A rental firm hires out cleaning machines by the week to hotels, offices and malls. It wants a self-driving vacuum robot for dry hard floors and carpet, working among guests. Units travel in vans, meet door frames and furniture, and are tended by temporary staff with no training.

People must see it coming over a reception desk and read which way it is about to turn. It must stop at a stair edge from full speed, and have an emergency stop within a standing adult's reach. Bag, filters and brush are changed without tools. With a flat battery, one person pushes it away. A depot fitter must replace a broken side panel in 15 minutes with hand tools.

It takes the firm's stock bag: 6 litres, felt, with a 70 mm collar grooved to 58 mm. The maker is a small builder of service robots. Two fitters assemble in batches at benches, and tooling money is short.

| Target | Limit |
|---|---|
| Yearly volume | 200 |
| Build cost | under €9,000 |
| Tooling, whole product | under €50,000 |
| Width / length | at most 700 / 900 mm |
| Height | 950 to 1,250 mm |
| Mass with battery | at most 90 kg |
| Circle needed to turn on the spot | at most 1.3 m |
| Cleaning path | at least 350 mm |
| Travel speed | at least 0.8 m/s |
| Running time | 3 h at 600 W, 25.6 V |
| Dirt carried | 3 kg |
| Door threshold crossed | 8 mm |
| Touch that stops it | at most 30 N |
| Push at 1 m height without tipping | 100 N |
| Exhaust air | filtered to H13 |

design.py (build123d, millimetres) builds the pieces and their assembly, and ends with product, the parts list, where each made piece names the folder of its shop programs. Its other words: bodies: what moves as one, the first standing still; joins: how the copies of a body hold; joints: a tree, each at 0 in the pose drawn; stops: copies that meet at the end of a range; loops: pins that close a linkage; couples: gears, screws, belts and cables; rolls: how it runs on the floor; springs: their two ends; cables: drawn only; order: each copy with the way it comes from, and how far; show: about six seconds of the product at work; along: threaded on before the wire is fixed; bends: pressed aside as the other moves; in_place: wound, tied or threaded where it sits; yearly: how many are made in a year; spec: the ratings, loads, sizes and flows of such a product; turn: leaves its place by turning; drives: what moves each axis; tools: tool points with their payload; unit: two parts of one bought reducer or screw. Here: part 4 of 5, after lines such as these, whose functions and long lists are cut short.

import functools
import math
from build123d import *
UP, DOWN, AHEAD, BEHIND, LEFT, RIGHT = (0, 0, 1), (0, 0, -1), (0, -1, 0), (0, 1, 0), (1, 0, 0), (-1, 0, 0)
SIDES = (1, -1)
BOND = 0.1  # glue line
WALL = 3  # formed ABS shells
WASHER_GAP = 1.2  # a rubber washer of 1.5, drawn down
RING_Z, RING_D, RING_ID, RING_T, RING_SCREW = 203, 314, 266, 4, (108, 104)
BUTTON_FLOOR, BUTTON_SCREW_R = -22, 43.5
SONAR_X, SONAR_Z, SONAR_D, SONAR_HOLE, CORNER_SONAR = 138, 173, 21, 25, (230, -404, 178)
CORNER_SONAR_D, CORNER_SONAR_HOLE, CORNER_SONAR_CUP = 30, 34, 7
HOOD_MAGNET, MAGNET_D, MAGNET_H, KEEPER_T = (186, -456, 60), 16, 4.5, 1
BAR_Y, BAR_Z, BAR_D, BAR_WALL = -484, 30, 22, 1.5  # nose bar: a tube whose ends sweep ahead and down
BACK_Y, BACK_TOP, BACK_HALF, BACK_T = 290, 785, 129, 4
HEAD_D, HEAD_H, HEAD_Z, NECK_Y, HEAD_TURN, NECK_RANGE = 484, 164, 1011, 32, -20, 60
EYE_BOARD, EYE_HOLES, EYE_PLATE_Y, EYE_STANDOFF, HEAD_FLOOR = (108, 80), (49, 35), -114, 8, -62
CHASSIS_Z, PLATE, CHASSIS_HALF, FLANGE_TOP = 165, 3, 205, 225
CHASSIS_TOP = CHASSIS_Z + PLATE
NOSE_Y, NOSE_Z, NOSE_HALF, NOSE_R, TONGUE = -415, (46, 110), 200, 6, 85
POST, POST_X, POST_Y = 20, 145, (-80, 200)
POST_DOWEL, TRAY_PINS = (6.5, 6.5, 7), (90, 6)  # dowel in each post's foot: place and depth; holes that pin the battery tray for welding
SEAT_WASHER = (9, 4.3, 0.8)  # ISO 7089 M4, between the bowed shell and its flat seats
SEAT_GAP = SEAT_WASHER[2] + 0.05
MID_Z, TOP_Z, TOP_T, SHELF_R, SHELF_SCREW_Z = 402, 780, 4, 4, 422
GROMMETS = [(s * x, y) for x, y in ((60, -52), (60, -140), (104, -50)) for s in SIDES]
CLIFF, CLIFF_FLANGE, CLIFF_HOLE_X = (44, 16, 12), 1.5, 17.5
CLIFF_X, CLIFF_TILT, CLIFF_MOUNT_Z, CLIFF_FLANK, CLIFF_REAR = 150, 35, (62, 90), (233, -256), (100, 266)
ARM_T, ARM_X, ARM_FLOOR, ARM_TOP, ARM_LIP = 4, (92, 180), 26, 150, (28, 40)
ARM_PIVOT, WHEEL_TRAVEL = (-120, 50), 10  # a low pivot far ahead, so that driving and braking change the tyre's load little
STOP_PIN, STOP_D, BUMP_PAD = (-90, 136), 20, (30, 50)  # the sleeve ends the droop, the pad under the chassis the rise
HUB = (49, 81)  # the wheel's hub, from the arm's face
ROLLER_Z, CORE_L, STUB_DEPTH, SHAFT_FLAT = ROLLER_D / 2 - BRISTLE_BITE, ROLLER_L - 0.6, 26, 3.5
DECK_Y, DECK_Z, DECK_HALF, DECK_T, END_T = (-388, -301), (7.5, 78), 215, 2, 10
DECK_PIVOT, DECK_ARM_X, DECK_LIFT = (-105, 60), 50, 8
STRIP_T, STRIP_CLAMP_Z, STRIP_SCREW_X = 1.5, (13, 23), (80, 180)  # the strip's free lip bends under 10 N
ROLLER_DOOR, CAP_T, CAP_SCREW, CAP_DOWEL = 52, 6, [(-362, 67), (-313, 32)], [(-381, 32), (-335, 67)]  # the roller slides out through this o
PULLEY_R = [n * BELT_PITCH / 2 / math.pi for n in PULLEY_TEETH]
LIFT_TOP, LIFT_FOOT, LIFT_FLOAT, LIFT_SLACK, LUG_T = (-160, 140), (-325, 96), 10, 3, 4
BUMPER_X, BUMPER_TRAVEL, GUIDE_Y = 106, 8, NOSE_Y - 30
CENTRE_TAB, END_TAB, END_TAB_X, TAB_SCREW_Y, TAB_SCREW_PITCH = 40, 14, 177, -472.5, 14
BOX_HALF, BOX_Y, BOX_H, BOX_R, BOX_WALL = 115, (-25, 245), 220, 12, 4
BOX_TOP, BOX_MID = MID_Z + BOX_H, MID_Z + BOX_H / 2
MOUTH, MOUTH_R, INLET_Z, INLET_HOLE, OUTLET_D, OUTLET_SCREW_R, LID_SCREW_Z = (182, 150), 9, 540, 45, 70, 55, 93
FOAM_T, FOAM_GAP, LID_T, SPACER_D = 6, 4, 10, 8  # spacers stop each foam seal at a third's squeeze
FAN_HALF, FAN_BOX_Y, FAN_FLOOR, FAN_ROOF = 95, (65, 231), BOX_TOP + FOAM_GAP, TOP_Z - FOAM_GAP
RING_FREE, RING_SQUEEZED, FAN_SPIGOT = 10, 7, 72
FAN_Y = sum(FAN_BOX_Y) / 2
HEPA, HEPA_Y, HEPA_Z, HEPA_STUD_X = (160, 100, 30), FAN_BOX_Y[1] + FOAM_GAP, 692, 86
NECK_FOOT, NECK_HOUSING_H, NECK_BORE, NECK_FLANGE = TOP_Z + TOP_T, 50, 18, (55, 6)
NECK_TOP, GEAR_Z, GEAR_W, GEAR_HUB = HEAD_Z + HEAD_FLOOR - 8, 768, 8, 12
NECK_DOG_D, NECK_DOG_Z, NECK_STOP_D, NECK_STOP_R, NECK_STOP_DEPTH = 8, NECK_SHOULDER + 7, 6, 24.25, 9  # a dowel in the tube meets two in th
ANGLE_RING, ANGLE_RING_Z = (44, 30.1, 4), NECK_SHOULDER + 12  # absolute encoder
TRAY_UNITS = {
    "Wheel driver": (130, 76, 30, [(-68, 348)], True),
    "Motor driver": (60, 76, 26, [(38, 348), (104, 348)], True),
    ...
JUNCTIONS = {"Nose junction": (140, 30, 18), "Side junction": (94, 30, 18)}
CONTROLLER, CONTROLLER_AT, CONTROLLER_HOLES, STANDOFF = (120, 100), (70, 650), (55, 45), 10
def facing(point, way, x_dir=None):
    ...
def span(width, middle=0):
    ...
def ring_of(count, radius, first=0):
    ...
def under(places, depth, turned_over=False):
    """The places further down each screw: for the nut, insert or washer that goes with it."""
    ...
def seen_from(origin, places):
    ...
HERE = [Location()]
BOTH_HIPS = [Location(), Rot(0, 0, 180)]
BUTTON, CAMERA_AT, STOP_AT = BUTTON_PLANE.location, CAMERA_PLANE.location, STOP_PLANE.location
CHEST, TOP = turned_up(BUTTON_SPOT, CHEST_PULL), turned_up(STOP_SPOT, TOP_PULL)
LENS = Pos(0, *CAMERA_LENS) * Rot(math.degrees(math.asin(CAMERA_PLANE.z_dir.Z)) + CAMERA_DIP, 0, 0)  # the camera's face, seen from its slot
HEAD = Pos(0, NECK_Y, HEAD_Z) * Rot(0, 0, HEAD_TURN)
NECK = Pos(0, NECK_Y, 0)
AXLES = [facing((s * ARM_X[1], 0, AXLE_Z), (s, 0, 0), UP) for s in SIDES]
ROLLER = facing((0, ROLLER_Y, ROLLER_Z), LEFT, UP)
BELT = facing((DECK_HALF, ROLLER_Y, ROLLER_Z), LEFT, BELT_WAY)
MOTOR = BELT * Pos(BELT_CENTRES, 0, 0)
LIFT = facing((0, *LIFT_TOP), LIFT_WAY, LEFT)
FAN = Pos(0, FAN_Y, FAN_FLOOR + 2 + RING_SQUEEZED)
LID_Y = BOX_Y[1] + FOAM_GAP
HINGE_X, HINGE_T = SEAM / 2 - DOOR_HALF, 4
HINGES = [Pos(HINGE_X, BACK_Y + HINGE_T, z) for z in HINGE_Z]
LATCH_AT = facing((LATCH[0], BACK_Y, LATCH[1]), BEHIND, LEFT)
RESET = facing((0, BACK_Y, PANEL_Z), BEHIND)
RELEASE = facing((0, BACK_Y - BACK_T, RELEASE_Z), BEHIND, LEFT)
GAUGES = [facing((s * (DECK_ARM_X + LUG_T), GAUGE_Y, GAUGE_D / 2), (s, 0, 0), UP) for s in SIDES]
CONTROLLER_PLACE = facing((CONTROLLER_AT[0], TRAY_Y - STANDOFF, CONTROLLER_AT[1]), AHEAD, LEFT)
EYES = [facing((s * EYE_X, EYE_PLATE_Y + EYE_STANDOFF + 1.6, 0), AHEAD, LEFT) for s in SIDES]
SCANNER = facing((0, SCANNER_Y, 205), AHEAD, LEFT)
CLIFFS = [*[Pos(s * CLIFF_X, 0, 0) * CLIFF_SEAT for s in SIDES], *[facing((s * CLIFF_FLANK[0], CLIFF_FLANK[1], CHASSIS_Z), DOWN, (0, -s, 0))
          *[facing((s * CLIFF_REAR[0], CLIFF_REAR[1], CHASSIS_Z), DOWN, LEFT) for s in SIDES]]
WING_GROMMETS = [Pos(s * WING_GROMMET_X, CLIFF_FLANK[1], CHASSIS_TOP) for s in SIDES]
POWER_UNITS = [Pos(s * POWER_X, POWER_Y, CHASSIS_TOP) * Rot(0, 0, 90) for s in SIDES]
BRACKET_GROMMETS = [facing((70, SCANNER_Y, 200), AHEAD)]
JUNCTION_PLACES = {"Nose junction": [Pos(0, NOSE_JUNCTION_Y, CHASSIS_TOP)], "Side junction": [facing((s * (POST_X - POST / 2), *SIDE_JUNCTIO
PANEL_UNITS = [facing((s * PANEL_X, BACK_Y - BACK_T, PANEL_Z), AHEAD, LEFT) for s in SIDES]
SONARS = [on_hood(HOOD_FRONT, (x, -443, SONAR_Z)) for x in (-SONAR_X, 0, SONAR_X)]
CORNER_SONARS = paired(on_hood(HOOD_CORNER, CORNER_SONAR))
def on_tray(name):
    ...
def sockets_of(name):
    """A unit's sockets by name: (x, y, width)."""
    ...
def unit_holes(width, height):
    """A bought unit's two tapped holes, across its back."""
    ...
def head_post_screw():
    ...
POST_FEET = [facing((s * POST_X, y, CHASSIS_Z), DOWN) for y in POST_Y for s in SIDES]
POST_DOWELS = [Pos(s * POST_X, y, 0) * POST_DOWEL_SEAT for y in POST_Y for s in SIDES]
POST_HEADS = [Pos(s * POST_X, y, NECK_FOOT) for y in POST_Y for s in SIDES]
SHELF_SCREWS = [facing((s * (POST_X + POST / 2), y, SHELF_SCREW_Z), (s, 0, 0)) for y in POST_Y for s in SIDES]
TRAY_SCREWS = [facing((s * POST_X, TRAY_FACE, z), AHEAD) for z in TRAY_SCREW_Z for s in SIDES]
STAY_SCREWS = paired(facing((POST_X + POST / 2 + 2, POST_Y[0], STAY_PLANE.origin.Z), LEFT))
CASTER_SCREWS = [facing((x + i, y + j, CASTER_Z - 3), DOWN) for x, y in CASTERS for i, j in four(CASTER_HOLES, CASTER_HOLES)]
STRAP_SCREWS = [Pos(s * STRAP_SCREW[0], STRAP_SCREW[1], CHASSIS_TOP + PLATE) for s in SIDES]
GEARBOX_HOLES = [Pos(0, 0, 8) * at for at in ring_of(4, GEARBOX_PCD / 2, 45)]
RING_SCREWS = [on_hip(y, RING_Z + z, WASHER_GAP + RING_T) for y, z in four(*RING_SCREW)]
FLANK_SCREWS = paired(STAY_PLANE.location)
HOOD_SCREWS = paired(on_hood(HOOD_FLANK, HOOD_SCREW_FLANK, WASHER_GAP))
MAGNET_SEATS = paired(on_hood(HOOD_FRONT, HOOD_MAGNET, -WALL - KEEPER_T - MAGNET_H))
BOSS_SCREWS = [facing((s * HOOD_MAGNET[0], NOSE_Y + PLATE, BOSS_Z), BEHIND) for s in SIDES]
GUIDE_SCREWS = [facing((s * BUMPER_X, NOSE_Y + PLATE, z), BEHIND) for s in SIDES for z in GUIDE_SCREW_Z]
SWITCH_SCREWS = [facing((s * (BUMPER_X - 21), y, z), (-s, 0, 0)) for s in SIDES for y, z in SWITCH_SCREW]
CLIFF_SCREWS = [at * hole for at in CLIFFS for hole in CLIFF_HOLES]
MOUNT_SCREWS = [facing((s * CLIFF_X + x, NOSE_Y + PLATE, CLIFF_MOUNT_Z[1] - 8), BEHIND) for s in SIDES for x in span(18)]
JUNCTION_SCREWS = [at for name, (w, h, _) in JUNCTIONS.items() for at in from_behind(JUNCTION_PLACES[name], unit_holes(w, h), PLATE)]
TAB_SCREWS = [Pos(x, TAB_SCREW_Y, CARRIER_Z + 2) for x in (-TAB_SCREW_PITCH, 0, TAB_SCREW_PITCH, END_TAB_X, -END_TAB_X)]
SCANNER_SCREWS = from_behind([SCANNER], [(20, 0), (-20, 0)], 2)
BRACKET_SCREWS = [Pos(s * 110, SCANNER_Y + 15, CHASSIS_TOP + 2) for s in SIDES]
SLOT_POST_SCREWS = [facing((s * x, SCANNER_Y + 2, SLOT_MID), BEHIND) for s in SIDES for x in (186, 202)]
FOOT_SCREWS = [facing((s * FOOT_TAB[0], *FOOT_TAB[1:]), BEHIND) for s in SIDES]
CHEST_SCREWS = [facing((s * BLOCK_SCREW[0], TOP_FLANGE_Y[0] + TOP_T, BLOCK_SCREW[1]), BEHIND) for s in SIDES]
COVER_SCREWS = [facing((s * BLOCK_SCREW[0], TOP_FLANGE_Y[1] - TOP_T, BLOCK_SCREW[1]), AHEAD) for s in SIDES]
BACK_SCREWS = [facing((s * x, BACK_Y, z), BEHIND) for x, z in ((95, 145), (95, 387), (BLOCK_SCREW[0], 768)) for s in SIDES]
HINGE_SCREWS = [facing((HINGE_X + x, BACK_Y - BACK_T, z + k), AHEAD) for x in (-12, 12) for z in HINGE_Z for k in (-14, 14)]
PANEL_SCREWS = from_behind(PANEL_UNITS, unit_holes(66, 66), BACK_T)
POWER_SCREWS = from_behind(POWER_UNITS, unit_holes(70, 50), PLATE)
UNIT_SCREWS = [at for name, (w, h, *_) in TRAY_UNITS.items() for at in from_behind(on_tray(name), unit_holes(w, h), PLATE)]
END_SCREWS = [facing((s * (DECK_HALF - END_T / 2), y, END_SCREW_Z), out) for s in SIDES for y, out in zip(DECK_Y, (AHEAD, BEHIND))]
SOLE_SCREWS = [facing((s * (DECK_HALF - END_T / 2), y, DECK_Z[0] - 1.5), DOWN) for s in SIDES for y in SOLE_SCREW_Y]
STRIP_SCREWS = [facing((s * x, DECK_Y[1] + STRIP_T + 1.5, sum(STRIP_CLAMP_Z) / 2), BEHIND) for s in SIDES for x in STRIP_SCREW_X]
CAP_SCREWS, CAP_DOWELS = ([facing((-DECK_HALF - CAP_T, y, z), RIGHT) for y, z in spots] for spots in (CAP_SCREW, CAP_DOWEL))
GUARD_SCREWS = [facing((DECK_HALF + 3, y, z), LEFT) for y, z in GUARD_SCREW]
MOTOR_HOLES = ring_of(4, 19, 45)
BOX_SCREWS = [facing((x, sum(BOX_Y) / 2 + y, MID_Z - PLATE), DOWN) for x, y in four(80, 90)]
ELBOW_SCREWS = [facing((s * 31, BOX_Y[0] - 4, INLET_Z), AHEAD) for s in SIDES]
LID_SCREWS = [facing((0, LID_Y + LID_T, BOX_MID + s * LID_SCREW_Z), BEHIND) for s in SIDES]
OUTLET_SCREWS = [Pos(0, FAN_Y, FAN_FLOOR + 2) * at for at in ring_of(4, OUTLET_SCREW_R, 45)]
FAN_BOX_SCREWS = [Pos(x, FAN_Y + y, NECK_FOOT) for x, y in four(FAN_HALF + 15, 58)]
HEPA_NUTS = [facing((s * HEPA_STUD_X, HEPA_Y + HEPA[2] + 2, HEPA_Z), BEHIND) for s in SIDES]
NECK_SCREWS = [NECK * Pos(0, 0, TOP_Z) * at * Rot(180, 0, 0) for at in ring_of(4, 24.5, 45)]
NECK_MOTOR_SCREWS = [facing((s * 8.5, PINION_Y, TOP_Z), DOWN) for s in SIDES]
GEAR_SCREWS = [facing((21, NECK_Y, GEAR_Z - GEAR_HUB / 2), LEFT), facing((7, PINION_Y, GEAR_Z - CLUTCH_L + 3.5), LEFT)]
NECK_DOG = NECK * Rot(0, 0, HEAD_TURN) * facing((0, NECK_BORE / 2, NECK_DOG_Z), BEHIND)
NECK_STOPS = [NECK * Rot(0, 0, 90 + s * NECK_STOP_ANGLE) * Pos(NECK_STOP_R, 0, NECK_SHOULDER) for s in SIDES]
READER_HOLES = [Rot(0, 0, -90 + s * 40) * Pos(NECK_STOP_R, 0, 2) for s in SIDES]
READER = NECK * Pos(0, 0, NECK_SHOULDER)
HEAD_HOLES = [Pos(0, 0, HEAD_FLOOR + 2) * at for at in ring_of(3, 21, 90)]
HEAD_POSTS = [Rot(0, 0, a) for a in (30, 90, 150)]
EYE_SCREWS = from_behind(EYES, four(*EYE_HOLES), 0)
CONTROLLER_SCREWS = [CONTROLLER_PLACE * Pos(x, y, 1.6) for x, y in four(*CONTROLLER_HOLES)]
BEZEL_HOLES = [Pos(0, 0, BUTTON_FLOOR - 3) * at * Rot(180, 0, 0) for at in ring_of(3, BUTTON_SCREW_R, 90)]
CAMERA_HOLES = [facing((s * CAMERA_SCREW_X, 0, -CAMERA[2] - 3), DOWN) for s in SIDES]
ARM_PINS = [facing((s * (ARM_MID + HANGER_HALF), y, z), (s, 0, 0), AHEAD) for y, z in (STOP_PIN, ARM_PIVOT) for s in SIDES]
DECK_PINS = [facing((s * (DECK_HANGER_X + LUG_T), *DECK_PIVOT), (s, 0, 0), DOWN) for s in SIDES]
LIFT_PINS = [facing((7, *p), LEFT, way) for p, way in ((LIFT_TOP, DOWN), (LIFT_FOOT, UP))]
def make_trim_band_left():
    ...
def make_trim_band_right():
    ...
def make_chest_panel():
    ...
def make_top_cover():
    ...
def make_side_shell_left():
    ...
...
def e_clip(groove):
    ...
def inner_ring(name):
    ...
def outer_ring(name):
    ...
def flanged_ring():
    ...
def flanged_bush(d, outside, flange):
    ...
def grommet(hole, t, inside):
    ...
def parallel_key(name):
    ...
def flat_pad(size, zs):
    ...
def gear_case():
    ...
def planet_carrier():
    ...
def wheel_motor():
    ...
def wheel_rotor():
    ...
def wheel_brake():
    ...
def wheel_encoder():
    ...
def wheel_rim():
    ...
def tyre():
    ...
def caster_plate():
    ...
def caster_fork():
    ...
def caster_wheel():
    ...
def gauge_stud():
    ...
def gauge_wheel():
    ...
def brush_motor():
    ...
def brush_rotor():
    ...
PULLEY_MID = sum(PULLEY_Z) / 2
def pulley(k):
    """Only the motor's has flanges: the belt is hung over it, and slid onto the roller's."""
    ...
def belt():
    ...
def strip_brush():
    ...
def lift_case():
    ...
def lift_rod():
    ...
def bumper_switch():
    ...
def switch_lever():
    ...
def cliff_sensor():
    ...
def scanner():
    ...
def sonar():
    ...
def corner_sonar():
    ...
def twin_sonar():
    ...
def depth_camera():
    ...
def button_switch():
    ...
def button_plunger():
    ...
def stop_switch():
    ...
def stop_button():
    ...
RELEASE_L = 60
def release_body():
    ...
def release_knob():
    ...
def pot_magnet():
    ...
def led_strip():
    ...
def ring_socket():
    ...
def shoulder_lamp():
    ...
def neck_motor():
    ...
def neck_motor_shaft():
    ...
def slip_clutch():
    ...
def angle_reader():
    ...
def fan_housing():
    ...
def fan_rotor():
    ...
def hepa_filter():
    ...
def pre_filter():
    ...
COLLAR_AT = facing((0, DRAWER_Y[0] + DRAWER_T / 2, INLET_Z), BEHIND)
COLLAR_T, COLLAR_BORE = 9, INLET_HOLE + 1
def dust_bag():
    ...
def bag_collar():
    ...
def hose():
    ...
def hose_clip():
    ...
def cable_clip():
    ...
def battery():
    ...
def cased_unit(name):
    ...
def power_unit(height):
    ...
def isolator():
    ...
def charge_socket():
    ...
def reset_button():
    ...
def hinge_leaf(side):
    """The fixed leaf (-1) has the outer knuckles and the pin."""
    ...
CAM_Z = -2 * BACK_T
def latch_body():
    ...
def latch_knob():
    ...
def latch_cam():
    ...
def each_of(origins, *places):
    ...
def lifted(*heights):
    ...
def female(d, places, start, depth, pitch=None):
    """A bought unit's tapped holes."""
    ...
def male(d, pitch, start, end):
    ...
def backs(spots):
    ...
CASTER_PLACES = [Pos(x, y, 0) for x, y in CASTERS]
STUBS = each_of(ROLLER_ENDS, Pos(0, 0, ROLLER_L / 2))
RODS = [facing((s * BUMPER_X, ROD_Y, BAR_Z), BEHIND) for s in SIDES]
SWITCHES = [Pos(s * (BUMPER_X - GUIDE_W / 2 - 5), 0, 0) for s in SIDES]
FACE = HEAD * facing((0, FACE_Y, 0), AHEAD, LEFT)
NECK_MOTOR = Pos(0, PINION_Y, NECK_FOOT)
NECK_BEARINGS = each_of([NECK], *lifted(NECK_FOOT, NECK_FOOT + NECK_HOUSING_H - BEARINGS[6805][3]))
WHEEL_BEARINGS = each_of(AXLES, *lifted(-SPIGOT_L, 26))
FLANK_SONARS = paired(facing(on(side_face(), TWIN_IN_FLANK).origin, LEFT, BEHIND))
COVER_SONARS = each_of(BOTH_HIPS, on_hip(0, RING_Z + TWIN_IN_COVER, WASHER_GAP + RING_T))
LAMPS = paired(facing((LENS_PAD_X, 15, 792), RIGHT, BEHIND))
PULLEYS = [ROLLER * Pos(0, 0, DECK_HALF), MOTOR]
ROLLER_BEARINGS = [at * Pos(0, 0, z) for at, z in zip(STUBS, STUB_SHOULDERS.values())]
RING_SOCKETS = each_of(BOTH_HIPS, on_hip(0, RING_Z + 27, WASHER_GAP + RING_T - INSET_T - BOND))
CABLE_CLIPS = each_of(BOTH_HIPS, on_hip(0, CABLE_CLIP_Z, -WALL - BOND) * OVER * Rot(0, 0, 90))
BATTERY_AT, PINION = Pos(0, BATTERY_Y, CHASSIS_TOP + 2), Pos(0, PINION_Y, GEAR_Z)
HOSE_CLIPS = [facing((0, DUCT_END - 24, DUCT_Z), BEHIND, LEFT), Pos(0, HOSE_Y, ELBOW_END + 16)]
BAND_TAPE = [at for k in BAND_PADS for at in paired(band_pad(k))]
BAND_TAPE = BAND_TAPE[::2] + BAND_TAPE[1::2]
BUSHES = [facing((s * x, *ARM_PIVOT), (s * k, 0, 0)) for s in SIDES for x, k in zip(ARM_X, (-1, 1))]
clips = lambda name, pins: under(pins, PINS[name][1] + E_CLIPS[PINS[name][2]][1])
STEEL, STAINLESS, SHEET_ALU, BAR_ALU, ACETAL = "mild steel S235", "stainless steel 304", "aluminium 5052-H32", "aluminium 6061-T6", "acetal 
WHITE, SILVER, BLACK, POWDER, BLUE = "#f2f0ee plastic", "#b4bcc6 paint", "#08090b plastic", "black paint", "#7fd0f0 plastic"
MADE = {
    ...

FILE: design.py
    "Bumper rod": (STAINLESS, "stainless steel", RODS),
    "Bumper spring": (STAINLESS, "stainless steel", under(RODS, -2)),
    "Bumper guide": (ACETAL, BLACK, [Pos(s * BUMPER_X, 0, 0) for s in SIDES]),
    "Dust box": ("PP", "dark grey plastic", HERE),
    "Box lid": ("acrylic", "clear", HERE),

    "Lid seal": ("foam", "black rubber", [facing((0, LID_Y, BOX_MID), AHEAD, LEFT)]),
    "Inlet elbow": ("resin", "dark grey plastic", HERE),
    "Fan box": (SHEET_ALU, "aluminium", HERE),
    "Fan front": (SHEET_ALU, "aluminium", HERE),
    "Fan back": (SHEET_ALU, "aluminium", HERE),
    "Roof seal": ("foam", "black rubber", [Pos(0, FAN_Y + 1, TOP_Z - FOAM_T)]),
    "Filter seal": ("foam", "black rubber", [facing((0, FAN_BOX_Y[1], HEPA_Z), BEHIND, LEFT)]),
    "Fan gasket": ("foam", "black rubber", [Pos(0, FAN_Y, FAN_FLOOR - FOAM_T)]),
    "Fan ring": ("foam", "black rubber", [Pos(0, FAN_Y, z) for z in (FAN_FLOOR + 2, TOP_Z - RING_FREE)]),
    "Fan lining": ("foam", "dark grey rubber", [facing((x, y, FAN_FLOOR + 76), to, flat) for x, y, to, flat in (
        (FAN_HALF - 2, FAN_Y + 6, RIGHT, BEHIND), (2 - FAN_HALF, FAN_Y + 6, LEFT, BEHIND), (0, FAN_BOX_Y[0] + 2, BEHIND, LEFT))]),
    "Filter grille": (SHEET_ALU, "aluminium", HERE),
    "Neck housing": (BAR_ALU, "aluminium", [NECK * Pos(0, 0, NECK_FOOT)]),
    "Neck spacer": (BAR_ALU, "aluminium", under(NECK_BEARINGS[:1], -BEARINGS[6805][3])),
    "Neck sleeve": (BAR_ALU, "aluminium", under(NECK_BEARINGS[:1], -BEARINGS[6805][3])),
    "Neck tube": (BAR_ALU, "aluminium", [NECK * Pos(0, 0, GEAR_Z - GEAR_HUB)]),
    "Neck flange": (BAR_ALU, "aluminium", [HEAD * Pos(0, 0, NECK_TOP - HEAD_Z)]),
    "Neck gear": (ACETAL, "white plastic", [NECK * Pos(0, 0, GEAR_Z)]),
    "Neck pinion": ("brass C360", "brass", [PINION]),
    "Head top": ("ABS", WHITE, [HEAD]),
    "Head bottom": ("ABS", WHITE, [HEAD]),
    "Face rim": ("ABS", WHITE, each_of([FACE], *BOTH_HIPS)),
    "Visor": ("PC", "#04070c clear", under([FACE], 2 + BOND)),
    "Head base": ("ABS", BLACK, [HEAD]),
    "Head post": ("ABS", BLACK, each_of([HEAD], *HEAD_POSTS)),
    "Eye bracket": (SHEET_ALU, POWDER, [HEAD]),
    "Eye board": ("FR4", "black", each_of([HEAD], *EYES)),
    "Base controller": ("FR4", "green", [CONTROLLER_PLACE]),
    "Chest panel": ("ABS", WHITE, [CHEST.location]),
    "Neck collar": ("ABS", WHITE, HERE),
    "Chest foot": ("ABS", WHITE, HERE),
    "Chest block": ("ABS", WHITE, HERE),
    "Bezel": ("resin", SILVER, [BUTTON]),
    "Chest button": ("resin", "#f5c9a0 plastic", [BUTTON]),
    "Button housing": ("resin", WHITE, [BUTTON]),
    "Camera mount": ("resin", BLACK, [CAMERA_AT]),
    "Camera window": ("acrylic", "clear", under([CAMERA_AT * LENS], -BOND)),
    "Top cover": ("ABS", WHITE, [TOP.location]),
    "Cover block": ("ABS", WHITE, HERE),
    "Stop prop": ("ABS", WHITE, HERE),
    "Hood": ("ABS", BLACK, HERE),
    "Back panel": ("ABS", WHITE, HERE),
    "Door": ("ABS", WHITE, HERE),
    "Door stop": ("ABS", WHITE, HERE),
    "Side shell left": ("ABS", WHITE, HERE),
    "Side shell right": ("ABS", WHITE, HERE),
    "Trim band left": ("ABS", SILVER, HERE),
    "Trim band right": ("ABS", SILVER, HERE),
    "Shoulder lens left": ("resin", BLUE, HERE),
    "Shoulder lens right": ("resin", BLUE, HERE),
    "Light ring": ("acrylic", "#bcd2e0 plastic", BOTH_HIPS),
    "Wheel cover": ("ABS", WHITE, BOTH_HIPS),
    "Cover inset": ("ABS", "#93a0ad plastic", BOTH_HIPS),
    "End frame": (BAR_ALU, "aluminium", HERE),
    "Roller cap": (BAR_ALU, "aluminium", HERE),
    "Cliff mount": ("ABS", BLACK, [Pos(s * CLIFF_X, 0, 0) for s in SIDES]),
    "Centre tab": (STAINLESS, "stainless steel", HERE),
    "End tab": (STAINLESS, POWDER, [Pos(s * END_TAB_X, 0, 0) for s in SIDES]),
    "Bag drawer": (SHEET_ALU, "aluminium", HERE),
}

GEARMOTOR = "brushless motor 24 V 150 W 3000 rpm with planetary gearbox 30:1, spring brake with cable release, and encoder"
BRUSH_DRIVE, NECK_DRIVE = "brushless motor 24 V 120 W 4500 rpm with Hall sensors", "gear motor 12 V 8 W 25 mm, 30 rpm 0.9 Nm, with encoder"
ACTUATOR, BLOWER = "linear actuator 12 V 200 N 10 mm/s, self-locking, with adjustable end switches", "brushless blower motor 24 V 400 W 20000 rpm with thermal cut-out"
ROLLER_BEARING = "flanged ball bearing F608-2RS, 8 x 22 x 7"
CASTER, WHEEL, HINGE = "swivel castor 75 mm with plate", "drive wheel 200 x 44, non-marking, keyed bore 20", "butt hinge 42 x 44, tapped M4"
MICROSWITCH, PUSH, E_STOP, LATCH_UNIT = "microswitch 24 V 3 A with leaf lever", "push button switch 16 mm 24 V, lit", "emergency stop switch 22 mm, two closed contacts", "quarter-turn latch 20 mm"
GAUGE, RELEASE_UNIT, BAG = "guide wheel 40 x 14 on an M6 stud", "twist-lock pull knob 16 mm for two Bowden cables, with switch 24 V", "felt dust bag 6 l with grooved collar and rubber seal"
# name: what is bought, finish, grams, places, threads
UNITS = {
    "Gear case": (GEARMOTOR, "aluminium", 650, AXLES, female(5, GEARBOX_HOLES, 12, 8)),
    "Planet carrier": (GEARMOTOR, "steel", 450, AXLES),
    "Wheel motor": (GEARMOTOR, POWDER, 1000, AXLES),
    "Wheel rotor": (GEARMOTOR, "steel", 420, AXLES),
    "Wheel brake": (GEARMOTOR, "zinc steel", 480, AXLES),
    "Wheel encoder": (GEARMOTOR, BLACK, 50, AXLES),
    "Stub key": ("parallel key DIN 6885 A 5 x 5 x 18", "steel", 3, each_of(AXLES, key_seat("stub"))),
    "Wheel key": ("parallel key DIN 6885 A 6 x 6 x 25", "steel", 7, each_of(AXLES, key_seat("wheel"))),
    "Shaft seal": ("rubber NBR shaft seal 25 x 35 x 7", "black rubber", 5, under(AXLES, -39)),
    "Wheel rim": (WHEEL, "aluminium", 750, AXLES),
    "Tyre": (WHEEL, "#26282a rubber", 570, AXLES),
    "Hub washer": ("washer 8.4 x 30 x 3", "zinc steel", 15, under(AXLES, -HUB[1])),
    "Hub lock": ("wedge lock washer pair 8.7 x 13.5 x 2.5", "zinc steel", 1.5, under(AXLES, -HUB[1] - 3)),
    "Arm bush": ("polymer flanged bush 12 x 14 x 5", "grey plastic", 1, BUSHES),
    "Deck bush": ("polymer flanged bush 8 x 10 x 5", "grey plastic", 1, [facing((s * (DECK_ARM_X + LUG_T), *DECK_PIVOT), (s, 0, 0)) for s in SIDES]),
    "Bump pad": ("self-adhesive rubber buffer 30 x 50 x 5", "black rubber", 9, [Pos(s * (ARM_X[1] - BUMP_PAD[0] / 2), -9, 0) for s in SIDES]),
    "Release body": (RELEASE_UNIT, "zinc steel", 60, [RELEASE], male(16, 1, 0, -RELEASE_L)),
    "Release knob": (RELEASE_UNIT, BLACK, 25, [RELEASE]),
    "Release nut": ("panel nut M16 x 1", "stainless steel", 3, under([RELEASE], PLATE + 3), female(16, HERE, -3, 3, 1)),
    "Gauge stud": (GAUGE, "zinc steel", 13, GAUGES, male(6, 1, 0, -13)),
    "Gauge wheel": (GAUGE, "grey plastic", 20, GAUGES),
    "Caster plate": (CASTER, "zinc steel", 190, CASTER_PLACES),
    "Caster fork": (CASTER, "zinc steel", 170, CASTER_PLACES),
    "Caster wheel": (CASTER, "#26282a rubber", 90, CASTER_PLACES),
    "Brush motor": (BRUSH_DRIVE, POWDER, 850, [MOTOR], female(4, MOTOR_HOLES, LUG_T, 9)),
    "Brush rotor": (BRUSH_DRIVE, "steel", 330, [MOTOR]),
    "Roller bearing inner": (ROLLER_BEARING, "steel", 4, ROLLER_BEARINGS),
    "Roller bearing outer": (ROLLER_BEARING, "steel", 9, ROLLER_BEARINGS),
    "Roller key": ("parallel key DIN 6885 A 5 x 5 x 18", "steel", 3, each_of(STUBS, key_seat("roller"))),
    "Roller pulley": ("timing pulley HTD 3M 40 teeth without flanges, bore 8", "aluminium", 36, PULLEYS[:1], female(3, [facing((PULLEY_R[0], 0, PULLEY_MID), LEFT)], 1, PULLEY_R[0] - 5)),
    "Motor pulley": ("timing pulley HTD 3M 20 teeth, bore 8", "aluminium", 10, [MOTOR], female(3, [facing((PULLEY_R[1], 0, PULLEY_MID), LEFT)], 1, PULLEY_R[1] - 5)),
    "Belt": ("rubber timing belt HTD 252-3M-9", "black rubber", 6, under([BELT], -PULLEY_MID)),
    "Strip brush": ("nylon strip brush 400 x 20", BLACK, 22, each_of([ROLLER], *ring_of(4, 0, 45))),
    "Cap screw": ("knurled thumb screw DIN 464 M4 x 16", "stainless steel", 8, CAP_SCREWS, male(4, 0.7, 0, -16)),
    "Lift case": (ACTUATOR, "aluminium", 520, [LIFT]),
    "Lift rod": (ACTUATOR, "stainless steel", 90, [LIFT]),
    "Bumper switch": (MICROSWITCH, BLACK, 7, SWITCHES),
    "Switch lever": (MICROSWITCH, "stainless steel", 0.5, SWITCHES),
    "Cliff sensor": ("infrared distance sensor 5 V 0.1 W, 5 ms", BLACK, 10, CLIFFS),
    "Hood screw": ("knurled thumb screw DIN 653 M4 x 10", "blackened steel", 6, HOOD_SCREWS, male(4, 0.7, 0, -10)),
    "Hood magnet": ("pot magnet 16 x 4.5 with M4 stud, 30 N", "zinc steel", 8, MAGNET_SEATS, male(4, 0.7, 0, -7)),
    "Hood keeper": ("self-adhesive steel disc 16 x 1", "zinc steel", 1.5, under(MAGNET_SEATS, -MAGNET_H)),
    "Scanner": ("laser scanner 25 m, 12 V 4 W", BLACK, 250, [SCANNER], female(4, backs([(20, 0), (-20, 0)]), 0, 8)),
    "Sonar sleeve": ("rubber grommet 21 x 25 x 3", "black rubber", 2, SONARS),
    "Corner sleeve": ("rubber grommet 30 x 34 x 3", "black rubber", 3, CORNER_SONARS),
    "Sonar": ("ultrasonic sensor 21 mm, 5 V 0.1 W", "#d8d2c8 plastic", 12, SONARS),
    "Corner sonar": ("ultrasonic sensor 30 mm with horn, black, 5 V 0.1 W", BLACK, 16, CORNER_SONARS),
    "Twin sonar": ("twin ultrasonic sensor 5 V 0.1 W", "#d5d9dd plastic", 18, FLANK_SONARS + COVER_SONARS),
    "Depth camera": ("depth camera, USB 5 V 3 W", "#15171a plastic", 75, [CAMERA_AT * LENS], female(3, CAMERA_HOLES, 3, 5)),
    "Button switch": (PUSH, "stainless steel", 18, [BUTTON], male(16, 1, BUTTON_FLOOR, -36)),
    "Button plunger": (PUSH, "stainless steel", 3, [BUTTON]),
    "Button nut": ("panel nut M16 x 1", "stainless steel", 3, under([BUTTON], 6 - BUTTON_FLOOR), female(16, HERE, -3, 3, 1)),
    "Stop switch": (E_STOP, "yellow plastic", 40, [STOP_AT], male(22, 1, WASHER_GAP, -18)),
    "Stop button": (E_STOP, "red plastic", 15, [STOP_AT]),
    "Stop nut": ("panel nut M22 x 1", BLACK, 3, under([STOP_AT], WALL + 7), female(22, HERE, -5, 5, 1)),
    "Stop washer": ("rubber washer 22 x 30 x 1.5", "black rubber", 1, each_of([STOP_AT], *lifted(WASHER_GAP - WASHER_T, -WALL - 2))),
    "Ring light": ("LED strip 12 V 5 W, blue", "#3fb4ff plastic", 20, BOTH_HIPS),
    "Ring socket": ("keyed socket, 2 poles, for the LED strip's tails", BLACK, 2, RING_SOCKETS),
    "Shoulder lamp": ("LED module 12 V 0.7 W, blue", "white plastic", 5, LAMPS),
    "Neck motor": (NECK_DRIVE, "steel", 95, [NECK_MOTOR], female(3, seen_from(NECK_MOTOR, NECK_MOTOR_SCREWS), TOP_T, 5)),
    "Neck motor shaft": (NECK_DRIVE, "steel", 6, [NECK_MOTOR]),
    "Slip clutch": ("friction slip clutch 0.85 Nm, bore 4, sleeve 12", "steel", 35, [PINION], female(3, seen_from(PINION, GEAR_SCREWS[1:]), 0, 5)),
    "Angle ring": ("magnet ring 30 x 44 x 4 for an absolute encoder", "dark grey plastic", 14, [NECK * Pos(0, 0, ANGLE_RING_Z)]),
    "Angle reader": ("absolute encoder read head 5 V 0.3 W", BLACK, 6, [READER]),
    "Fan housing": (BLOWER, "zinc steel", 1150, [FAN]),
    "Fan rotor": (BLOWER, "aluminium", 450, [FAN]),
    "Exhaust filter": ("HEPA H13 filter 160 x 100 x 30", "white plastic", 90, [facing((0, HEPA_Y, HEPA_Z), BEHIND, LEFT)]),
    "Pre-filter": ("foam motor filter 70", "#3a5fa8 rubber", 6, [Pos(0, FAN_Y, BOX_TOP)]),
    "Dust bag": (BAG, "white felt", 50, HERE),
    "Bag collar": (BAG, "white plastic", 14, [COLLAR_AT]),
    "Bag seal": (BAG, "black rubber", 2, under([COLLAR_AT], COLLAR_T / 2 + 1.5)),
    "Hose": ("rubber suction hose 40 x 46", "black rubber", 260, HERE),
    "Hose clip": ("worm-drive hose clip 32-50", "stainless steel", 20, HOSE_CLIPS),
    "Battery": ("lithium iron phosphate battery 25.6 V 80 Ah with BMS protection and thermistor", "#2a4f8f plastic", 20000, [BATTERY_AT]),
    "Contactor": ("contactor 24 V 100 A", BLACK, 330, POWER_UNITS[:1], female(4, backs(unit_holes(70, 50)), 0, 7)),
    "Fuse": ("fuse 60 A in its holder", BLACK, 90, POWER_UNITS[1:], female(4, backs(unit_holes(70, 50)), 0, 7)),
    "Isolator": ("battery isolator switch 100 A", "red plastic", 170, PANEL_UNITS[1:], female(4, backs(unit_holes(66, 66)), 0, 7)),
    "Charge socket": ("charging socket 40 A with interlock contact", BLACK, 110, PANEL_UNITS[:1], female(4, backs(unit_holes(66, 66)), 0, 7)),
    **{name: (bought, finish, grams, on_tray(name), female(4, backs(unit_holes(*TRAY_UNITS[name][:2])), 0, 7)) for name, bought, finish, grams in [
        ("Wheel driver", "dual brushless driver 24 V 2 x 20 A with safe torque off and brake outputs, CAN", "aluminium", 380),
        ("Motor driver", "brushless driver 24 V 25 A with safe torque off, CAN", "aluminium", 170),
        ("Distribution block", "distribution block 24 V 80 A with three blade fuses", BLACK, 190),
        ("Safety relay", "safety relay 24 V, two channels, six contacts 6 A, manual reset", "yellow plastic", 280),
        ("Converter 12V", "DC converter 24 V to 12 V 10 A", "aluminium", 150),
        ("Converter 5V", "DC converter 24 V to 5 V 5 A", "aluminium", 150),
        ("Modem", "LTE and Wi-Fi modem 5 V 5 W", BLACK, 130),
        ("Computer", "fanless computer 12 V 25 W", POWDER, 900),
        ("Speaker", "active speaker 5 V 3 W", BLACK, 70)]},
    **{name: (f"junction box 12 V with {len(sockets_of(name))} keyed sockets", BLACK, 50, JUNCTION_PLACES[name], female(4, backs(unit_holes(*size[:2])), 0, 7)) for name, size in JUNCTIONS.items()},
    "Reset button": ("push button switch 16 mm 24 V, flush", "stainless steel", 18, [RESET], male(16, 1, 0, -14)),
    "Reset nut": ("panel nut M16 x 1", "stainless steel", 3, under([RESET], BACK_T + 3), female(16, HERE, -3, 3, 1)),
    "Hinge leaf": (HINGE, BLACK, 16, HINGES, female(4, [facing((-12, 0, z), BEHIND) for z in (-14, 14)], 0, HINGE_T)),
    "Door leaf": (HINGE, BLACK, 14, HINGES, female(4, [facing((12, 0, z), BEHIND) for z in (-14, 14)], 0, HINGE_T)),
    "Latch body": (LATCH_UNIT, BLACK, 14, [LATCH_AT], male(20, 1, 0, CAM_Z + 0.2)),
    "Latch knob": (LATCH_UNIT, BLACK, 16, [LATCH_AT], female(4, HERE, 0, 2.8 - CAM_Z)),
    "Latch cam": ("cam 36 for a quarter-turn latch", "zinc steel", 16, [LATCH_AT]),
    "Latch nut": ("panel nut M20 x 1", "zinc steel", 5, under([LATCH_AT], BACK_T + 3), female(20, HERE, -3, 3, 1)),
    "Lid screw": ("knurled thumb screw DIN 464 M4 x 20", "stainless steel", 9, LID_SCREWS, male(4, 0.7, 0, -20)),
    "Seal spacer": ("spacer 4.3 x 8 x 4", "aluminium", 0.4, under(LID_SCREWS, LID_T + FOAM_GAP) + under(OUTLET_SCREWS, 2 + FOAM_GAP) + under(HEPA_NUTS, HEPA[2] + 2 + FOAM_GAP)),
    "Roof spacer": ("spacer 5.3 x 10 x 4", "aluminium", 0.6, under(FAN_BOX_SCREWS, TOP_T + FOAM_GAP)),
    "Grommet": ("rubber grommet 20 x 26 x 3", "black rubber", 2, [Pos(x, y, CHASSIS_TOP) for x, y in GROMMETS]),
    "Shelf grommet": ("rubber grommet 20 x 26 x 4", "black rubber", 2, [Pos(s * 70, -40, NECK_FOOT) for s in SIDES]),
    "Wing grommet": ("rubber grommet 8 x 14 x 3", "black rubber", 1, WING_GROMMETS),
    "Bracket grommet": ("rubber grommet 15 x 20 x 2", "black rubber", 1, BRACKET_GROMMETS),
    "Fan grommet": ("rubber grommet 8 x 14 x 2", "black rubber", 1, [FAN_GROMMET]),
    "Shell washer": ("self-adhesive rubber washer 4 x 10 x 1.5", "grey rubber", 0.1, under(each_of(BOTH_HIPS, *RING_SCREWS), RING_T + (WASHER_GAP + WASHER_T) / 2)
                     + under(FLANK_SCREWS + each_of([HEAD], *[at * head_post_screw() for at in HEAD_POSTS]), WASHER_T)),
    "Hood washer": ("rubber retaining washer for M4, 3.6 x 10 x 1.5", "black rubber", 0.1, under(HOOD_SCREWS, WASHER_T)),
    "Band tape": ("foam tape 9 x 30 x 2", "grey rubber", 0.3, BAND_TAPE),
    "Cable clip": ("self-adhesive nylon cable clip 20 x 20, opening 7 x 3", BLACK, 1, CABLE_CLIPS),
}
MATERIALS = {"Dust bag": "felt", "Pre-filter": "foam", "Band tape": "foam", "Bag collar": "PP", "Switch lever": "stainless spring steel 301",
             **dict.fromkeys(["Shaft seal", "Belt", "Sonar sleeve", "Stop washer", "Hose", "Grommet", "Shelf grommet", "Bracket grommet", "Fan grommet", "Shell washer", "Hood washer",
                              "Bump pad", "Corner sleeve", "Wing grommet", "Bag seal"], "rubber")}
# name: standard, places. Machine screws come with a thread-locking patch.
STANDARD = {
    "Post screw": ("ISO7380 M6x20", POST_FEET),
    "Post dowel": ("ISO2338 3x10", under(POST_DOWELS, POST_DOWEL[2])),
    "Top shelf screw": ("ISO7380 M6x16", POST_HEADS),
    "Shelf screw": ("ISO7380 M6x30", SHELF_SCREWS),
    "Shelf nut": ("CLINCH M6", under(SHELF_SCREWS, POST + PLATE, True)),
    "Tray screw": ("ISO7380 M6x16", TRAY_SCREWS),
    "Stay screw": ("ISO7380 M5x16", STAY_SCREWS),
    "Caster screw": ("ISO7380 M6x10", CASTER_SCREWS),
    "Caster nut": ("CLINCH M6", under(CASTER_SCREWS, 3 + PLATE, True)),
    "Strap screw": ("ISO7380 M6x10", STRAP_SCREWS),
    "Strap nut": ("CLINCH M6", under(STRAP_SCREWS, 2 * PLATE, True)),
    "Bracket nut": ("CLINCH M5", under(BRACKET_SCREWS, 2 + PLATE, True)),
    "Chassis nut": ("CLINCH M4", under(HOOD_SCREWS, WASHER_GAP + WALL + PLATE, True) + under(BACK_SCREWS[:2], BACK_T + PLATE, True)),
    "Ring nut": ("CLINCH M4", under(each_of(BOTH_HIPS, *RING_SCREWS), RING_T + WASHER_GAP + WALL + SEAT_GAP + PLATE, True)),
    "Stay nut": ("CLINCH M4", under(FLANK_SCREWS, WASHER_GAP + WALL + SEAT_GAP + 2, True)),
    "Seat washer": ("ISO7089 M4", under(each_of(BOTH_HIPS, *RING_SCREWS), RING_T + WASHER_GAP + WALL + SEAT_GAP) + under(FLANK_SCREWS, WASHER_GAP + WALL + SEAT_GAP)),
    "Gearbox screw": ("ISO4762 M5x20", each_of(AXLES, *GEARBOX_HOLES)),
    "Hub screw": ("ISO7380 M8x16", under(AXLES, -HUB[1] - 5.5)),
    "Wheel bearing inner": ("BEARING 6004", WHEEL_BEARINGS),
    "Wheel bearing outer": ("BEARING 6004", WHEEL_BEARINGS),
    "Arm clip": ("DIN6799 9", clips("Arm pin", ARM_PINS)),
    "Deck clip": ("DIN6799 6", clips("Deck pin", DECK_PINS)),
    "Lift clip": ("DIN6799 6", clips("Lift pin", LIFT_PINS)),
    "Rod clip": ("DIN6799 9", [facing((s * BUMPER_X, NOSE_Y, BAR_Z), BEHIND, UP) for s in SIDES]),
    "End screw": ("ISO7380 M4x10", END_SCREWS),
    "Sole screw": ("ISO7380 M4x10", SOLE_SCREWS),
    "Cap dowel": ("ISO2338 4x16", under(CAP_DOWELS, CAP_T + END_T)),
    "Gauge nut": ("ISO7040 M6", under(GAUGES, LUG_T, True)),
    "Strip screw": ("ISO7380 M4x8", STRIP_SCREWS),
    "Strip nut": ("CLINCH M4", under(STRIP_SCREWS, STRIP_T + 1.5 + DECK_T, True)),
    "Guard screw": ("ISO7380 M4x10", GUARD_SCREWS),
    "Brush motor screw": ("ISO7380 M4x10", each_of([MOTOR], *MOTOR_HOLES)),
    "Pulley screw": ("ISO4026 M3x4", each_of(PULLEYS, facing((SHAFT_FLAT + 4, 0, PULLEY_MID), LEFT))),
    "Guide screw": ("ISO7380 M4x12", GUIDE_SCREWS),
    "Switch screw": ("ISO7380 M3x16", SWITCH_SCREWS),
    "Tab screw": ("ISO7380 M3x4", TAB_SCREWS),
    "Cliff screw": ("ISO7380 M3x6", CLIFF_SCREWS),
    "Cliff insert": ("INSERT M3x4", under(CLIFF_SCREWS[:4], CLIFF_FLANGE)),
    "Cliff nut": ("CLINCH M3", under(CLIFF_SCREWS[4:], CLIFF_FLANGE + PLATE, True)),
    "Mount screw": ("TAPPING 3.5x13", MOUNT_SCREWS),
    "Junction screw": ("ISO7380 M4x8", JUNCTION_SCREWS),
    "Boss screw": ("ISO7380 M5x12", BOSS_SCREWS),
    "Scanner screw": ("ISO7380 M4x8", SCANNER_SCREWS),
    "Bracket screw": ("ISO7380 M5x8", BRACKET_SCREWS),
    "Slot post screw": ("TAPPING 3.5x13", SLOT_POST_SCREWS),
    "Power screw": ("ISO7380 M4x8", POWER_SCREWS),
    "Unit screw": ("ISO7380 M4x8", UNIT_SCREWS),
    "Controller standoff": (f"STANDOFF M3x{STANDOFF}", under(CONTROLLER_SCREWS, STANDOFF + 1.6)),
    "Controller screw": ("ISO7380 M3x6", CONTROLLER_SCREWS),
    "Box screw": ("ISO7380 M4x8", BOX_SCREWS + ELBOW_SCREWS),
    "Box insert": ("INSERT M4x4", under(BOX_SCREWS, PLATE) + under(ELBOW_SCREWS, 4) + under(LID_SCREWS, LID_T + FOAM_GAP) + under(OUTLET_SCREWS, 2 + FOAM_GAP)),
    "Elbow seal": ("ORING 48x2", [facing((0, BOX_Y[0] - 0.75, INLET_Z), AHEAD)]),
    "Outlet screw": ("ISO7380 M4x10", OUTLET_SCREWS),
    "Fan box screw": ("ISO7380 M5x12", FAN_BOX_SCREWS),
    "Fan box nut": ("CLINCH M5", under(FAN_BOX_SCREWS, TOP_T + FOAM_GAP + 2, True)),
    "Filter stud": ("STUD M4x50", under(HEPA_NUTS, HEPA[2] + FOAM_GAP + 4)),
    "Filter nut": ("DIN466 M4", HEPA_NUTS),
    "Neck bearing inner": ("BEARING 6805", NECK_BEARINGS),
    "Neck bearing outer": ("BEARING 6805", NECK_BEARINGS),
    "Neck screw": ("ISO7380 M4x12", NECK_SCREWS),
    "Neck motor screw": ("ISO7380 M3x8", NECK_MOTOR_SCREWS),
    "Gear screw": ("ISO4026 M4x12", GEAR_SCREWS[:1]),
    "Pinion screw": ("ISO4026 M3x5", under(GEAR_SCREWS[1:], 0.5)),
    "Neck dog": ("ISO2338 8x20", [NECK_DOG]),
    "Neck stop": ("ISO2338 6x20", under(NECK_STOPS, NECK_STOP_DEPTH)),
    "Reader screw": ("ISO7380 M3x8", each_of([READER], *READER_HOLES)),
    "Head screw": ("ISO7380 M4x16", each_of([HEAD], *HEAD_HOLES)),
    "Head post screw": ("TAPPING 3.5x16", each_of([HEAD], *[at * head_post_screw() for at in HEAD_POSTS])),
    "Eye standoff": (f"STANDOFF M3x{EYE_STANDOFF}", under(each_of([HEAD], *EYE_SCREWS), EYE_STANDOFF + 1.6)),
    "Eye screw": ("ISO7380 M3x6", each_of([HEAD], *EYE_SCREWS)),
    "Bezel screw": ("TAPPING 3.5x13", each_of([BUTTON], *BEZEL_HOLES)),
    "Camera screw": ("ISO7380 M3x6", each_of([CAMERA_AT * LENS], *CAMERA_HOLES)),
    "Chest screw": ("ISO7380 M4x10", FOOT_SCREWS + CHEST_SCREWS),
    "Chest insert": ("INSERT M4x8", under(FOOT_SCREWS, 2) + under(CHEST_SCREWS, TOP_T)),
    "Cover screw": ("ISO7380 M4x10", COVER_SCREWS),
    "Cover insert": ("INSERT M4x8", under(COVER_SCREWS, TOP_T) + under(BACK_SCREWS[4:], BACK_T)),
    "Back screw": ("ISO7380 M4x12", BACK_SCREWS),
    "Back nut": ("CLINCH M4", under(BACK_SCREWS[2:4], BACK_T + PLATE, True)),
    "Panel screw": ("ISO7380 M4x10", PANEL_SCREWS),
    "Hinge screw": ("ISO7380 M4x8", HINGE_SCREWS),
    "Cam screw": ("ISO7380 M4x8", under([LATCH_AT], 3 - CAM_Z, True)),
    "Ring screw": ("ISO7380 M4x16", each_of(BOTH_HIPS, *RING_SCREWS)),
    "Flank screw": ("ISO7380 M4x10", FLANK_SCREWS),
}
PLACES = {**{name: row[2] for name, row in MADE.items()}, **{name: row[3] for name, row in UNITS.items()}, **{name: row[1] for name, row in STANDARD.items()}}


def placed(name, piece):
    return [at * piece for at in PLACES[name]]


if __name__ == "__main__":
    assembly = Compound(children=[
        *placed("Chassis", make_chassis()),  # Chassis
        *placed("Arm hanger", make_arm_hanger()),  # Arm hanger
        *placed("Deck hanger", make_deck_hanger()),  # Deck hanger
        *placed("Nose rib", make_nose_rib()),  # Nose rib
        *placed("Lift lug", make_lift_lug()),  # Lift lug
        *placed("Caster stool", make_caster_stool()),  # Caster stool
        *placed("Shell post", make_shell_post()),  # Shell post
        *placed("Battery tray", make_battery_tray()),  # Battery tray
        *placed("Battery strap", make_battery_strap()),  # Battery strap
        *placed("Battery pad", make_battery_pad()),  # Battery pad
        *placed("Front post", make_front_post()),  # Front post
        *placed("Rear post", make_rear_post()),  # Rear post
        *placed("Middle shelf", make_middle_shelf()),  # Middle shelf
        *placed("Top shelf", make_top_shelf()),  # Top shelf
        *placed("Electronics tray", make_electronics_tray()),  # Electronics tray
        *placed("Shoulder stay", make_shoulder_stay()),  # Shoulder stay

        *placed("Scanner bracket", make_scanner_bracket()),  # Scanner bracket
        *placed("Slot post", make_slot_post()),  # Slot post
        *placed("Hood boss", make_hood_boss()),  # Hood boss
        *placed("Swing arm left", make_swing_arm_left()),  # Swing arm left
        *placed("Swing arm right", make_swing_arm_right()),  # Swing arm right
        *placed("Bearing housing", make_bearing_housing()),  # Bearing housing
        *placed("Wheel shaft", make_wheel_shaft()),  # Wheel shaft
        *placed("Hair guard", make_hair_guard()),  # Hair guard
        *placed("Spring seat", make_spring_seat()),  # Spring seat
        *placed("Wheel spring", make_wheel_spring()),  # Wheel spring
        *placed("Stop sleeve", make_stop_sleeve()),  # Stop sleeve
        *placed("Arm pin", make_arm_pin()),  # Arm pin
        *placed("Deck pin", make_deck_pin()),  # Deck pin
        *placed("Lift pin", make_lift_pin()),  # Lift pin
        *placed("Deck housing", make_deck_housing()),  # Deck housing
        *placed("Deck arm", make_deck_arm()),  # Deck arm
        *placed("Deck lug", make_deck_lug()),  # Deck lug
        *placed("Duct", make_duct()),  # Duct
        *placed("Motor plate", make_motor_plate()),  # Motor plate
        *placed("End plate", make_end_plate()),  # End plate
        *placed("Sole plate", make_sole_plate()),  # Sole plate
        *placed("Rear strip", make_rear_strip()),  # Rear strip
        *placed("Strip clamp", make_strip_clamp()),  # Strip clamp
        *placed("Roller core", make_roller_core()),  # Roller core
        *placed("Drive stub", make_drive_stub()),  # Drive stub
        *placed("Idle stub", make_idle_stub()),  # Idle stub
        *placed("Thread guard", make_thread_guard()),  # Thread guard
        *placed("Belt guard", make_belt_guard()),  # Belt guard
        *placed("Bumper carrier", make_bumper_carrier()),  # Bumper carrier
        *placed("Nose bar", make_nose_bar()),  # Nose bar
        *placed("Bar plug", make_bar_plug()),  # Bar plug
        *placed("Bumper rod", make_bumper_rod()),  # Bumper rod
        *placed("Bumper spring", make_bumper_spring()),  # Bumper spring
        *placed("Bumper guide", make_bumper_guide()),  # Bumper guide
        *placed("Dust box", make_dust_box()),  # Dust box
        *placed("Box lid", make_box_lid()),  # Box lid
        *placed("Lid seal", make_lid_seal()),  # Lid seal
        *placed("Inlet elbow", make_inlet_elbow()),  # Inlet elbow
        *placed("Fan box", make_fan_box()),  # Fan box
        *placed("Fan front", make_fan_front()),  # Fan front
        *placed("Fan back", make_fan_back()),  # Fan back
        *placed("Roof seal", make_roof_seal()),  # Roof seal
        *placed("Filter seal", make_filter_seal()),  # Filter seal
        *placed("Fan gasket", make_fan_gasket()),  # Fan gasket
        *placed("Fan ring", make_fan_ring()),  # Fan ring
        *placed("Fan lining", make_fan_lining()),  # Fan lining
        *placed("Filter grille", make_filter_grille()),  # Filter grille
        *placed("Neck housing", make_neck_housing()),  # Neck housing
        *placed("Neck spacer", make_neck_spacer()),  # Neck spacer
        *placed("Neck sleeve", make_neck_sleeve()),  # Neck sleeve
        *placed("Neck tube", make_neck_tube()),  # Neck tube
        *placed("Neck flange", make_neck_flange()),  # Neck flange
        *placed("Neck gear", make_neck_gear()),  # Neck gear
        *placed("Neck pinion", make_neck_pinion()),  # Neck pinion
        *placed("Head top", make_head_top()),  # Head top
        *placed("Head bottom", make_head_bottom()),  # Head bottom
        *placed("Face rim", make_face_rim()),  # Face rim
        *placed("Visor", make_visor()),  # Visor
        *placed("Head base", make_head_base()),  # Head base
        *placed("Head post", make_head_post()),  # Head post
        *placed("Eye bracket", make_eye_bracket()),  # Eye bracket
        *placed("Eye board", make_eye_board()),  # Eye board
        *placed("Base controller", make_base_controller()),  # Base controller
        *placed("Chest panel", make_chest_panel()),  # Chest panel
        *placed("Neck collar", make_neck_collar()),  # Neck collar
        *placed("Chest foot", make_chest_foot()),  # Chest foot
        *placed("Chest block", make_chest_block()),  # Chest block
        *placed("Bezel", make_bezel()),  # Bezel
        *placed("Chest button", make_chest_button()),  # Chest button
        *placed("Button housing", make_button_housing()),  # Button housing
        *placed("Camera mount", make_camera_mount()),  # Camera mount
        *placed("Camera window", make_camera_window()),  # Camera window
        *placed("Top cover", make_top_cover()),  # Top cover
        *placed("Cover block", make_cover_block()),  # Cover block
        *placed("Stop prop", make_stop_prop()),  # Stop prop
        *placed("Hood", make_hood()),  # Hood
        *placed("Back panel", make_back_panel()),  # Back panel
        *placed("Door", make_door()),  # Door
        *placed("Door stop", make_door_stop()),  # Door stop
        *placed("Side shell left", make_side_shell_left()),  # Side shell left
        *placed("Side shell right", make_side_shell_right()),  # Side shell right
        *placed("Trim band left", make_trim_band_left()),  # Trim band left
        *placed("Trim band right", make_trim_band_right()),  # Trim band right
        *placed("Shoulder lens left", make_shoulder_lens_left()),  # Shoulder lens left
        *placed("Shoulder lens right", make_shoulder_lens_right()),  # Shoulder lens right
        *placed("Light ring", make_light_ring()),  # Light ring
        *placed("Wheel cover", make_wheel_cover()),  # Wheel cover
        *placed("Cover inset", make_cover_inset()),  # Cover inset
        *placed("End frame", make_end_frame()),  # End frame
        *placed("Roller cap", make_roller_cap()),  # Roller cap
        *placed("Cliff mount", make_cliff_mount()),  # Cliff mount
        *placed("Centre tab", make_centre_tab()),  # Centre tab
        *placed("End tab", make_end_tab()),  # End tab
        *placed("Bag drawer", make_bag_drawer()),  # Bag drawer
        *placed("Gear case", gear_case()),  # Gear case
        *placed("Planet carrier", planet_carrier()),  # Planet carrier
        *placed("Wheel motor", wheel_motor()),  # Wheel motor
        *placed("Wheel rotor", wheel_rotor()),  # Wheel rotor
        *placed("Wheel brake", wheel_brake()),  # Wheel brake
        *placed("Wheel encoder", wheel_encoder()),  # Wheel encoder
        *placed("Stub key", parallel_key("stub")),  # Stub key
        *placed("Wheel key", parallel_key("wheel")),  # Wheel key
        *placed("Shaft seal", flat_ring(35, 25, 7)),  # Shaft seal
        *placed("Wheel rim", wheel_rim()),  # Wheel rim
        *placed("Tyre", tyre()),  # Tyre
        *placed("Hub washer", flat_ring(30, 8.4, 3)),  # Hub washer
        *placed("Hub lock", flat_ring(13.5, 8.7, 2.5)),  # Hub lock
        *placed("Arm bush", flanged_bush(12, 14, 20)),  # Arm bush
        *placed("Deck bush", flanged_bush(8, 10, 15)),  # Deck bush
        *placed("Bump pad", flat_pad(BUMP_PAD, (ARM_TOP + WHEEL_TRAVEL, CHASSIS_Z))),  # Bump pad
        *placed("Release body", release_body()),  # Release body
        *placed("Release knob", release_knob()),  # Release knob
        *placed("Release nut", panel_nut(16, 19, 3)),  # Release nut
        *placed("Gauge stud", gauge_stud()),  # Gauge stud
        *placed("Gauge wheel", gauge_wheel()),  # Gauge wheel
        *placed("Caster plate", caster_plate()),  # Caster plate
        *placed("Caster fork", caster_fork()),  # Caster fork
        *placed("Caster wheel", caster_wheel()),  # Caster wheel
        *placed("Brush motor", brush_motor()),  # Brush motor
        *placed("Brush rotor", brush_rotor()),  # Brush rotor
        *placed("Roller bearing inner", inner_ring(608)),  # Roller bearing inner
        *placed("Roller bearing outer", flanged_ring()),  # Roller bearing outer
        *placed("Roller key", parallel_key("roller")),  # Roller key
        *placed("Roller pulley", pulley(0)),  # Roller pulley
        *placed("Motor pulley", pulley(1)),  # Motor pulley
        *placed("Belt", belt()),  # Belt
        *placed("Strip brush", strip_brush()),  # Strip brush
        *placed("Cap screw", thumb_screw(16)),  # Cap screw
        *placed("Lift case", lift_case()),  # Lift case
        *placed("Lift rod", lift_rod()),  # Lift rod
        *placed("Bumper switch", bumper_switch()),  # Bumper switch
        *placed("Switch lever", switch_lever()),  # Switch lever
        *placed("Cliff sensor", cliff_sensor()),  # Cliff sensor
        *placed("Hood screw", flat_thumb_screw(10)),  # Hood screw
        *placed("Hood magnet", pot_magnet()),  # Hood magnet
        *placed("Hood keeper", flat_ring(MAGNET_D, 0, KEEPER_T)),  # Hood keeper
        *placed("Scanner", scanner()),  # Scanner
        *placed("Sonar sleeve", grommet(SONAR_HOLE, WALL, SONAR_D)),  # Sonar sleeve
        *placed("Corner sleeve", grommet(CORNER_SONAR_HOLE, WALL, CORNER_SONAR_D)),  # Corner sleeve
        *placed("Sonar", sonar()),  # Sonar
        *placed("Corner sonar", corner_sonar()),  # Corner sonar
        *placed("Twin sonar", twin_sonar()),  # Twin sonar
        *placed("Depth camera", depth_camera()),  # Depth camera
        *placed("Button switch", button_switch()),  # Button switch
        *placed("Button plunger", button_plunger()),  # Button plunger
        *placed("Button nut", panel_nut(16, 19, 3)),  # Button nut
        *placed("Stop switch", stop_switch()),  # Stop switch
        *placed("Stop button", stop_button()),  # Stop button
        *placed("Stop nut", panel_nut(22, 27, 5)),  # Stop nut
        *placed("Stop washer", flat_ring(30, 22, WASHER_T)),  # Stop washer
        *placed("Ring light", led_strip()),  # Ring light
        *placed("Ring socket", ring_socket()),  # Ring socket
        *placed("Shoulder lamp", shoulder_lamp()),  # Shoulder lamp
        *placed("Neck motor", neck_motor()),  # Neck motor
        *placed("Neck motor shaft", neck_motor_shaft()),  # Neck motor shaft
        *placed("Slip clutch", slip_clutch()),  # Slip clutch
        *placed("Angle ring", flat_ring(*ANGLE_RING)),  # Angle ring
        *placed("Angle reader", angle_reader()),  # Angle reader
        *placed("Fan housing", fan_housing()),  # Fan housing
        *placed("Fan rotor", fan_rotor()),  # Fan rotor
        *placed("Exhaust filter", hepa_filter()),  # Exhaust filter
        *placed("Pre-filter", pre_filter()),  # Pre-filter
        *placed("Dust bag", dust_bag()),  # Dust bag
        *placed("Bag collar", bag_collar()),  # Bag collar
        *placed("Bag seal", flat_ring(60, INLET_HOLE - 1.8, 1.5)),  # Bag seal
        *placed("Hose", hose()),  # Hose
        *placed("Hose clip", hose_clip()),  # Hose clip
        *placed("Battery", battery()),  # Battery
        *placed("Contactor", power_unit(58)),  # Contactor
        *placed("Fuse", power_unit(30)),  # Fuse
        *placed("Isolator", isolator()),  # Isolator
        *placed("Charge socket", charge_socket()),  # Charge socket
        *placed("Wheel driver", cased_unit("Wheel driver")),  # Wheel driver
        *placed("Motor driver", cased_unit("Motor driver")),  # Motor driver
        *placed("Distribution block", cased_unit("Distribution block")),  # Distribution block
        *placed("Safety relay", cased_unit("Safety relay")),  # Safety relay
        *placed("Converter 12V", cased_unit("Converter 12V")),  # Converter 12V
        *placed("Converter 5V", cased_unit("Converter 5V")),  # Converter 5V
        *placed("Modem", cased_unit("Modem")),  # Modem
        *placed("Computer", cased_unit("Computer")),  # Computer
        *placed("Speaker", cased_unit("Speaker")),  # Speaker
        *placed("Nose junction", cased_unit("Nose junction")),  # Nose junction
        *placed("Side junction", cased_unit("Side junction")),  # Side junction
        *placed("Reset button", reset_button()),  # Reset button
        *placed("Reset nut", panel_nut(16, 19, 3)),  # Reset nut
        *placed("Hinge leaf", hinge_leaf(-1)),  # Hinge leaf
        *placed("Door leaf", hinge_leaf(1)),  # Door leaf
        *placed("Latch body", latch_body()),  # Latch body
        *placed("Latch knob", latch_knob()),  # Latch knob
        *placed("Latch cam", latch_cam()),  # Latch cam
        *placed("Latch nut", panel_nut(20, 24, 3)),  # Latch nut
        *placed("Lid screw", thumb_screw(20)),  # Lid screw
        *placed("Seal spacer", flat_ring(SPACER_D, 4.3, FOAM_GAP)),  # Seal spacer
        *placed("Roof spacer", flat_ring(10, 5.3, FOAM_GAP)),  # Roof spacer
        *placed("Grommet", grommet(26, PLATE, 20)),  # Grommet
        *placed("Shelf grommet", grommet(26, TOP_T, 20)),  # Shelf grommet
        *placed("Wing grommet", grommet(14, PLATE, 8)),  # Wing grommet
        *placed("Bracket grommet", grommet(20, 2, 15)),  # Bracket grommet
        *placed("Fan grommet", grommet(14, 2, 8)),  # Fan grommet
        *placed("Shell washer", flat_ring(10, 4, WASHER_T)),  # Shell washer
        *placed("Hood washer", flat_ring(10, 3.6, WASHER_T)),  # Hood washer
        *placed("Band tape", flat_pad((30, 9), span(2))),  # Band tape
        *placed("Cable clip", cable_clip()),  # Cable clip
        *placed("Post screw", button_screw(6, 20)),  # Post screw
        *placed("Post dowel", dowel(3, 10)),  # Post dowel
        *placed("Top shelf screw", button_screw(6, 16)),  # Top shelf screw
        *placed("Shelf screw", button_screw(6, 30)),  # Shelf screw
        *placed("Shelf nut", clinch_nut(6)),  # Shelf nut
        *placed("Tray screw", button_screw(6, 16)),  # Tray screw
        *placed("Stay screw", button_screw(5, 16)),  # Stay screw
        *placed("Caster screw", button_screw(6, 10)),  # Caster screw
        *placed("Caster nut", clinch_nut(6)),  # Caster nut
        *placed("Strap screw", button_screw(6, 10)),  # Strap screw
        *placed("Strap nut", clinch_nut(6)),  # Strap nut
        *placed("Bracket nut", clinch_nut(5)),  # Bracket nut
        *placed("Chassis nut", clinch_nut(4)),  # Chassis nut
        *placed("Ring nut", clinch_nut(4)),  # Ring nut
        *placed("Stay nut", clinch_nut(4)),  # Stay nut
        *placed("Seat washer", flat_ring(*SEAT_WASHER)),  # Seat washer
        *placed("Gearbox screw", cap_screw(5, 20)),  # Gearbox screw
        *placed("Hub screw", button_screw(8, 16)),  # Hub screw
        *placed("Wheel bearing inner", inner_ring(6004)),  # Wheel bearing inner
        *placed("Wheel bearing outer", outer_ring(6004)),  # Wheel bearing outer
        *placed("Arm clip", e_clip(9)),  # Arm clip
        *placed("Deck clip", e_clip(6)),  # Deck clip
        *placed("Lift clip", e_clip(6)),  # Lift clip
        *placed("Rod clip", e_clip(9)),  # Rod clip
        *placed("End screw", button_screw(4, 10)),  # End screw
        *placed("Sole screw", button_screw(4, 10)),  # Sole screw
        *placed("Cap dowel", dowel(4, 16)),  # Cap dowel
        *placed("Gauge nut", lock_nut()),  # Gauge nut
        *placed("Strip screw", button_screw(4, 8)),  # Strip screw
        *placed("Strip nut", clinch_nut(4)),  # Strip nut
        *placed("Guard screw", button_screw(4, 10)),  # Guard screw
        *placed("Brush motor screw", button_screw(4, 10)),  # Brush motor screw
        *placed("Pulley screw", set_screw(3, 4)),  # Pulley screw
        *placed("Guide screw", button_screw(4, 12)),  # Guide screw
        *placed("Switch screw", button_screw(3, 16)),  # Switch screw
        *placed("Tab screw", button_screw(3, 4)),  # Tab screw
        *placed("Cliff screw", button_screw(3, 6)),  # Cliff screw
        *placed("Cliff insert", insert(3, 4)),  # Cliff insert
        *placed("Cliff nut", clinch_nut(3)),  # Cliff nut
        *placed("Mount screw", tapping_screw(13)),  # Mount screw
        *placed("Junction screw", button_screw(4, 8)),  # Junction screw
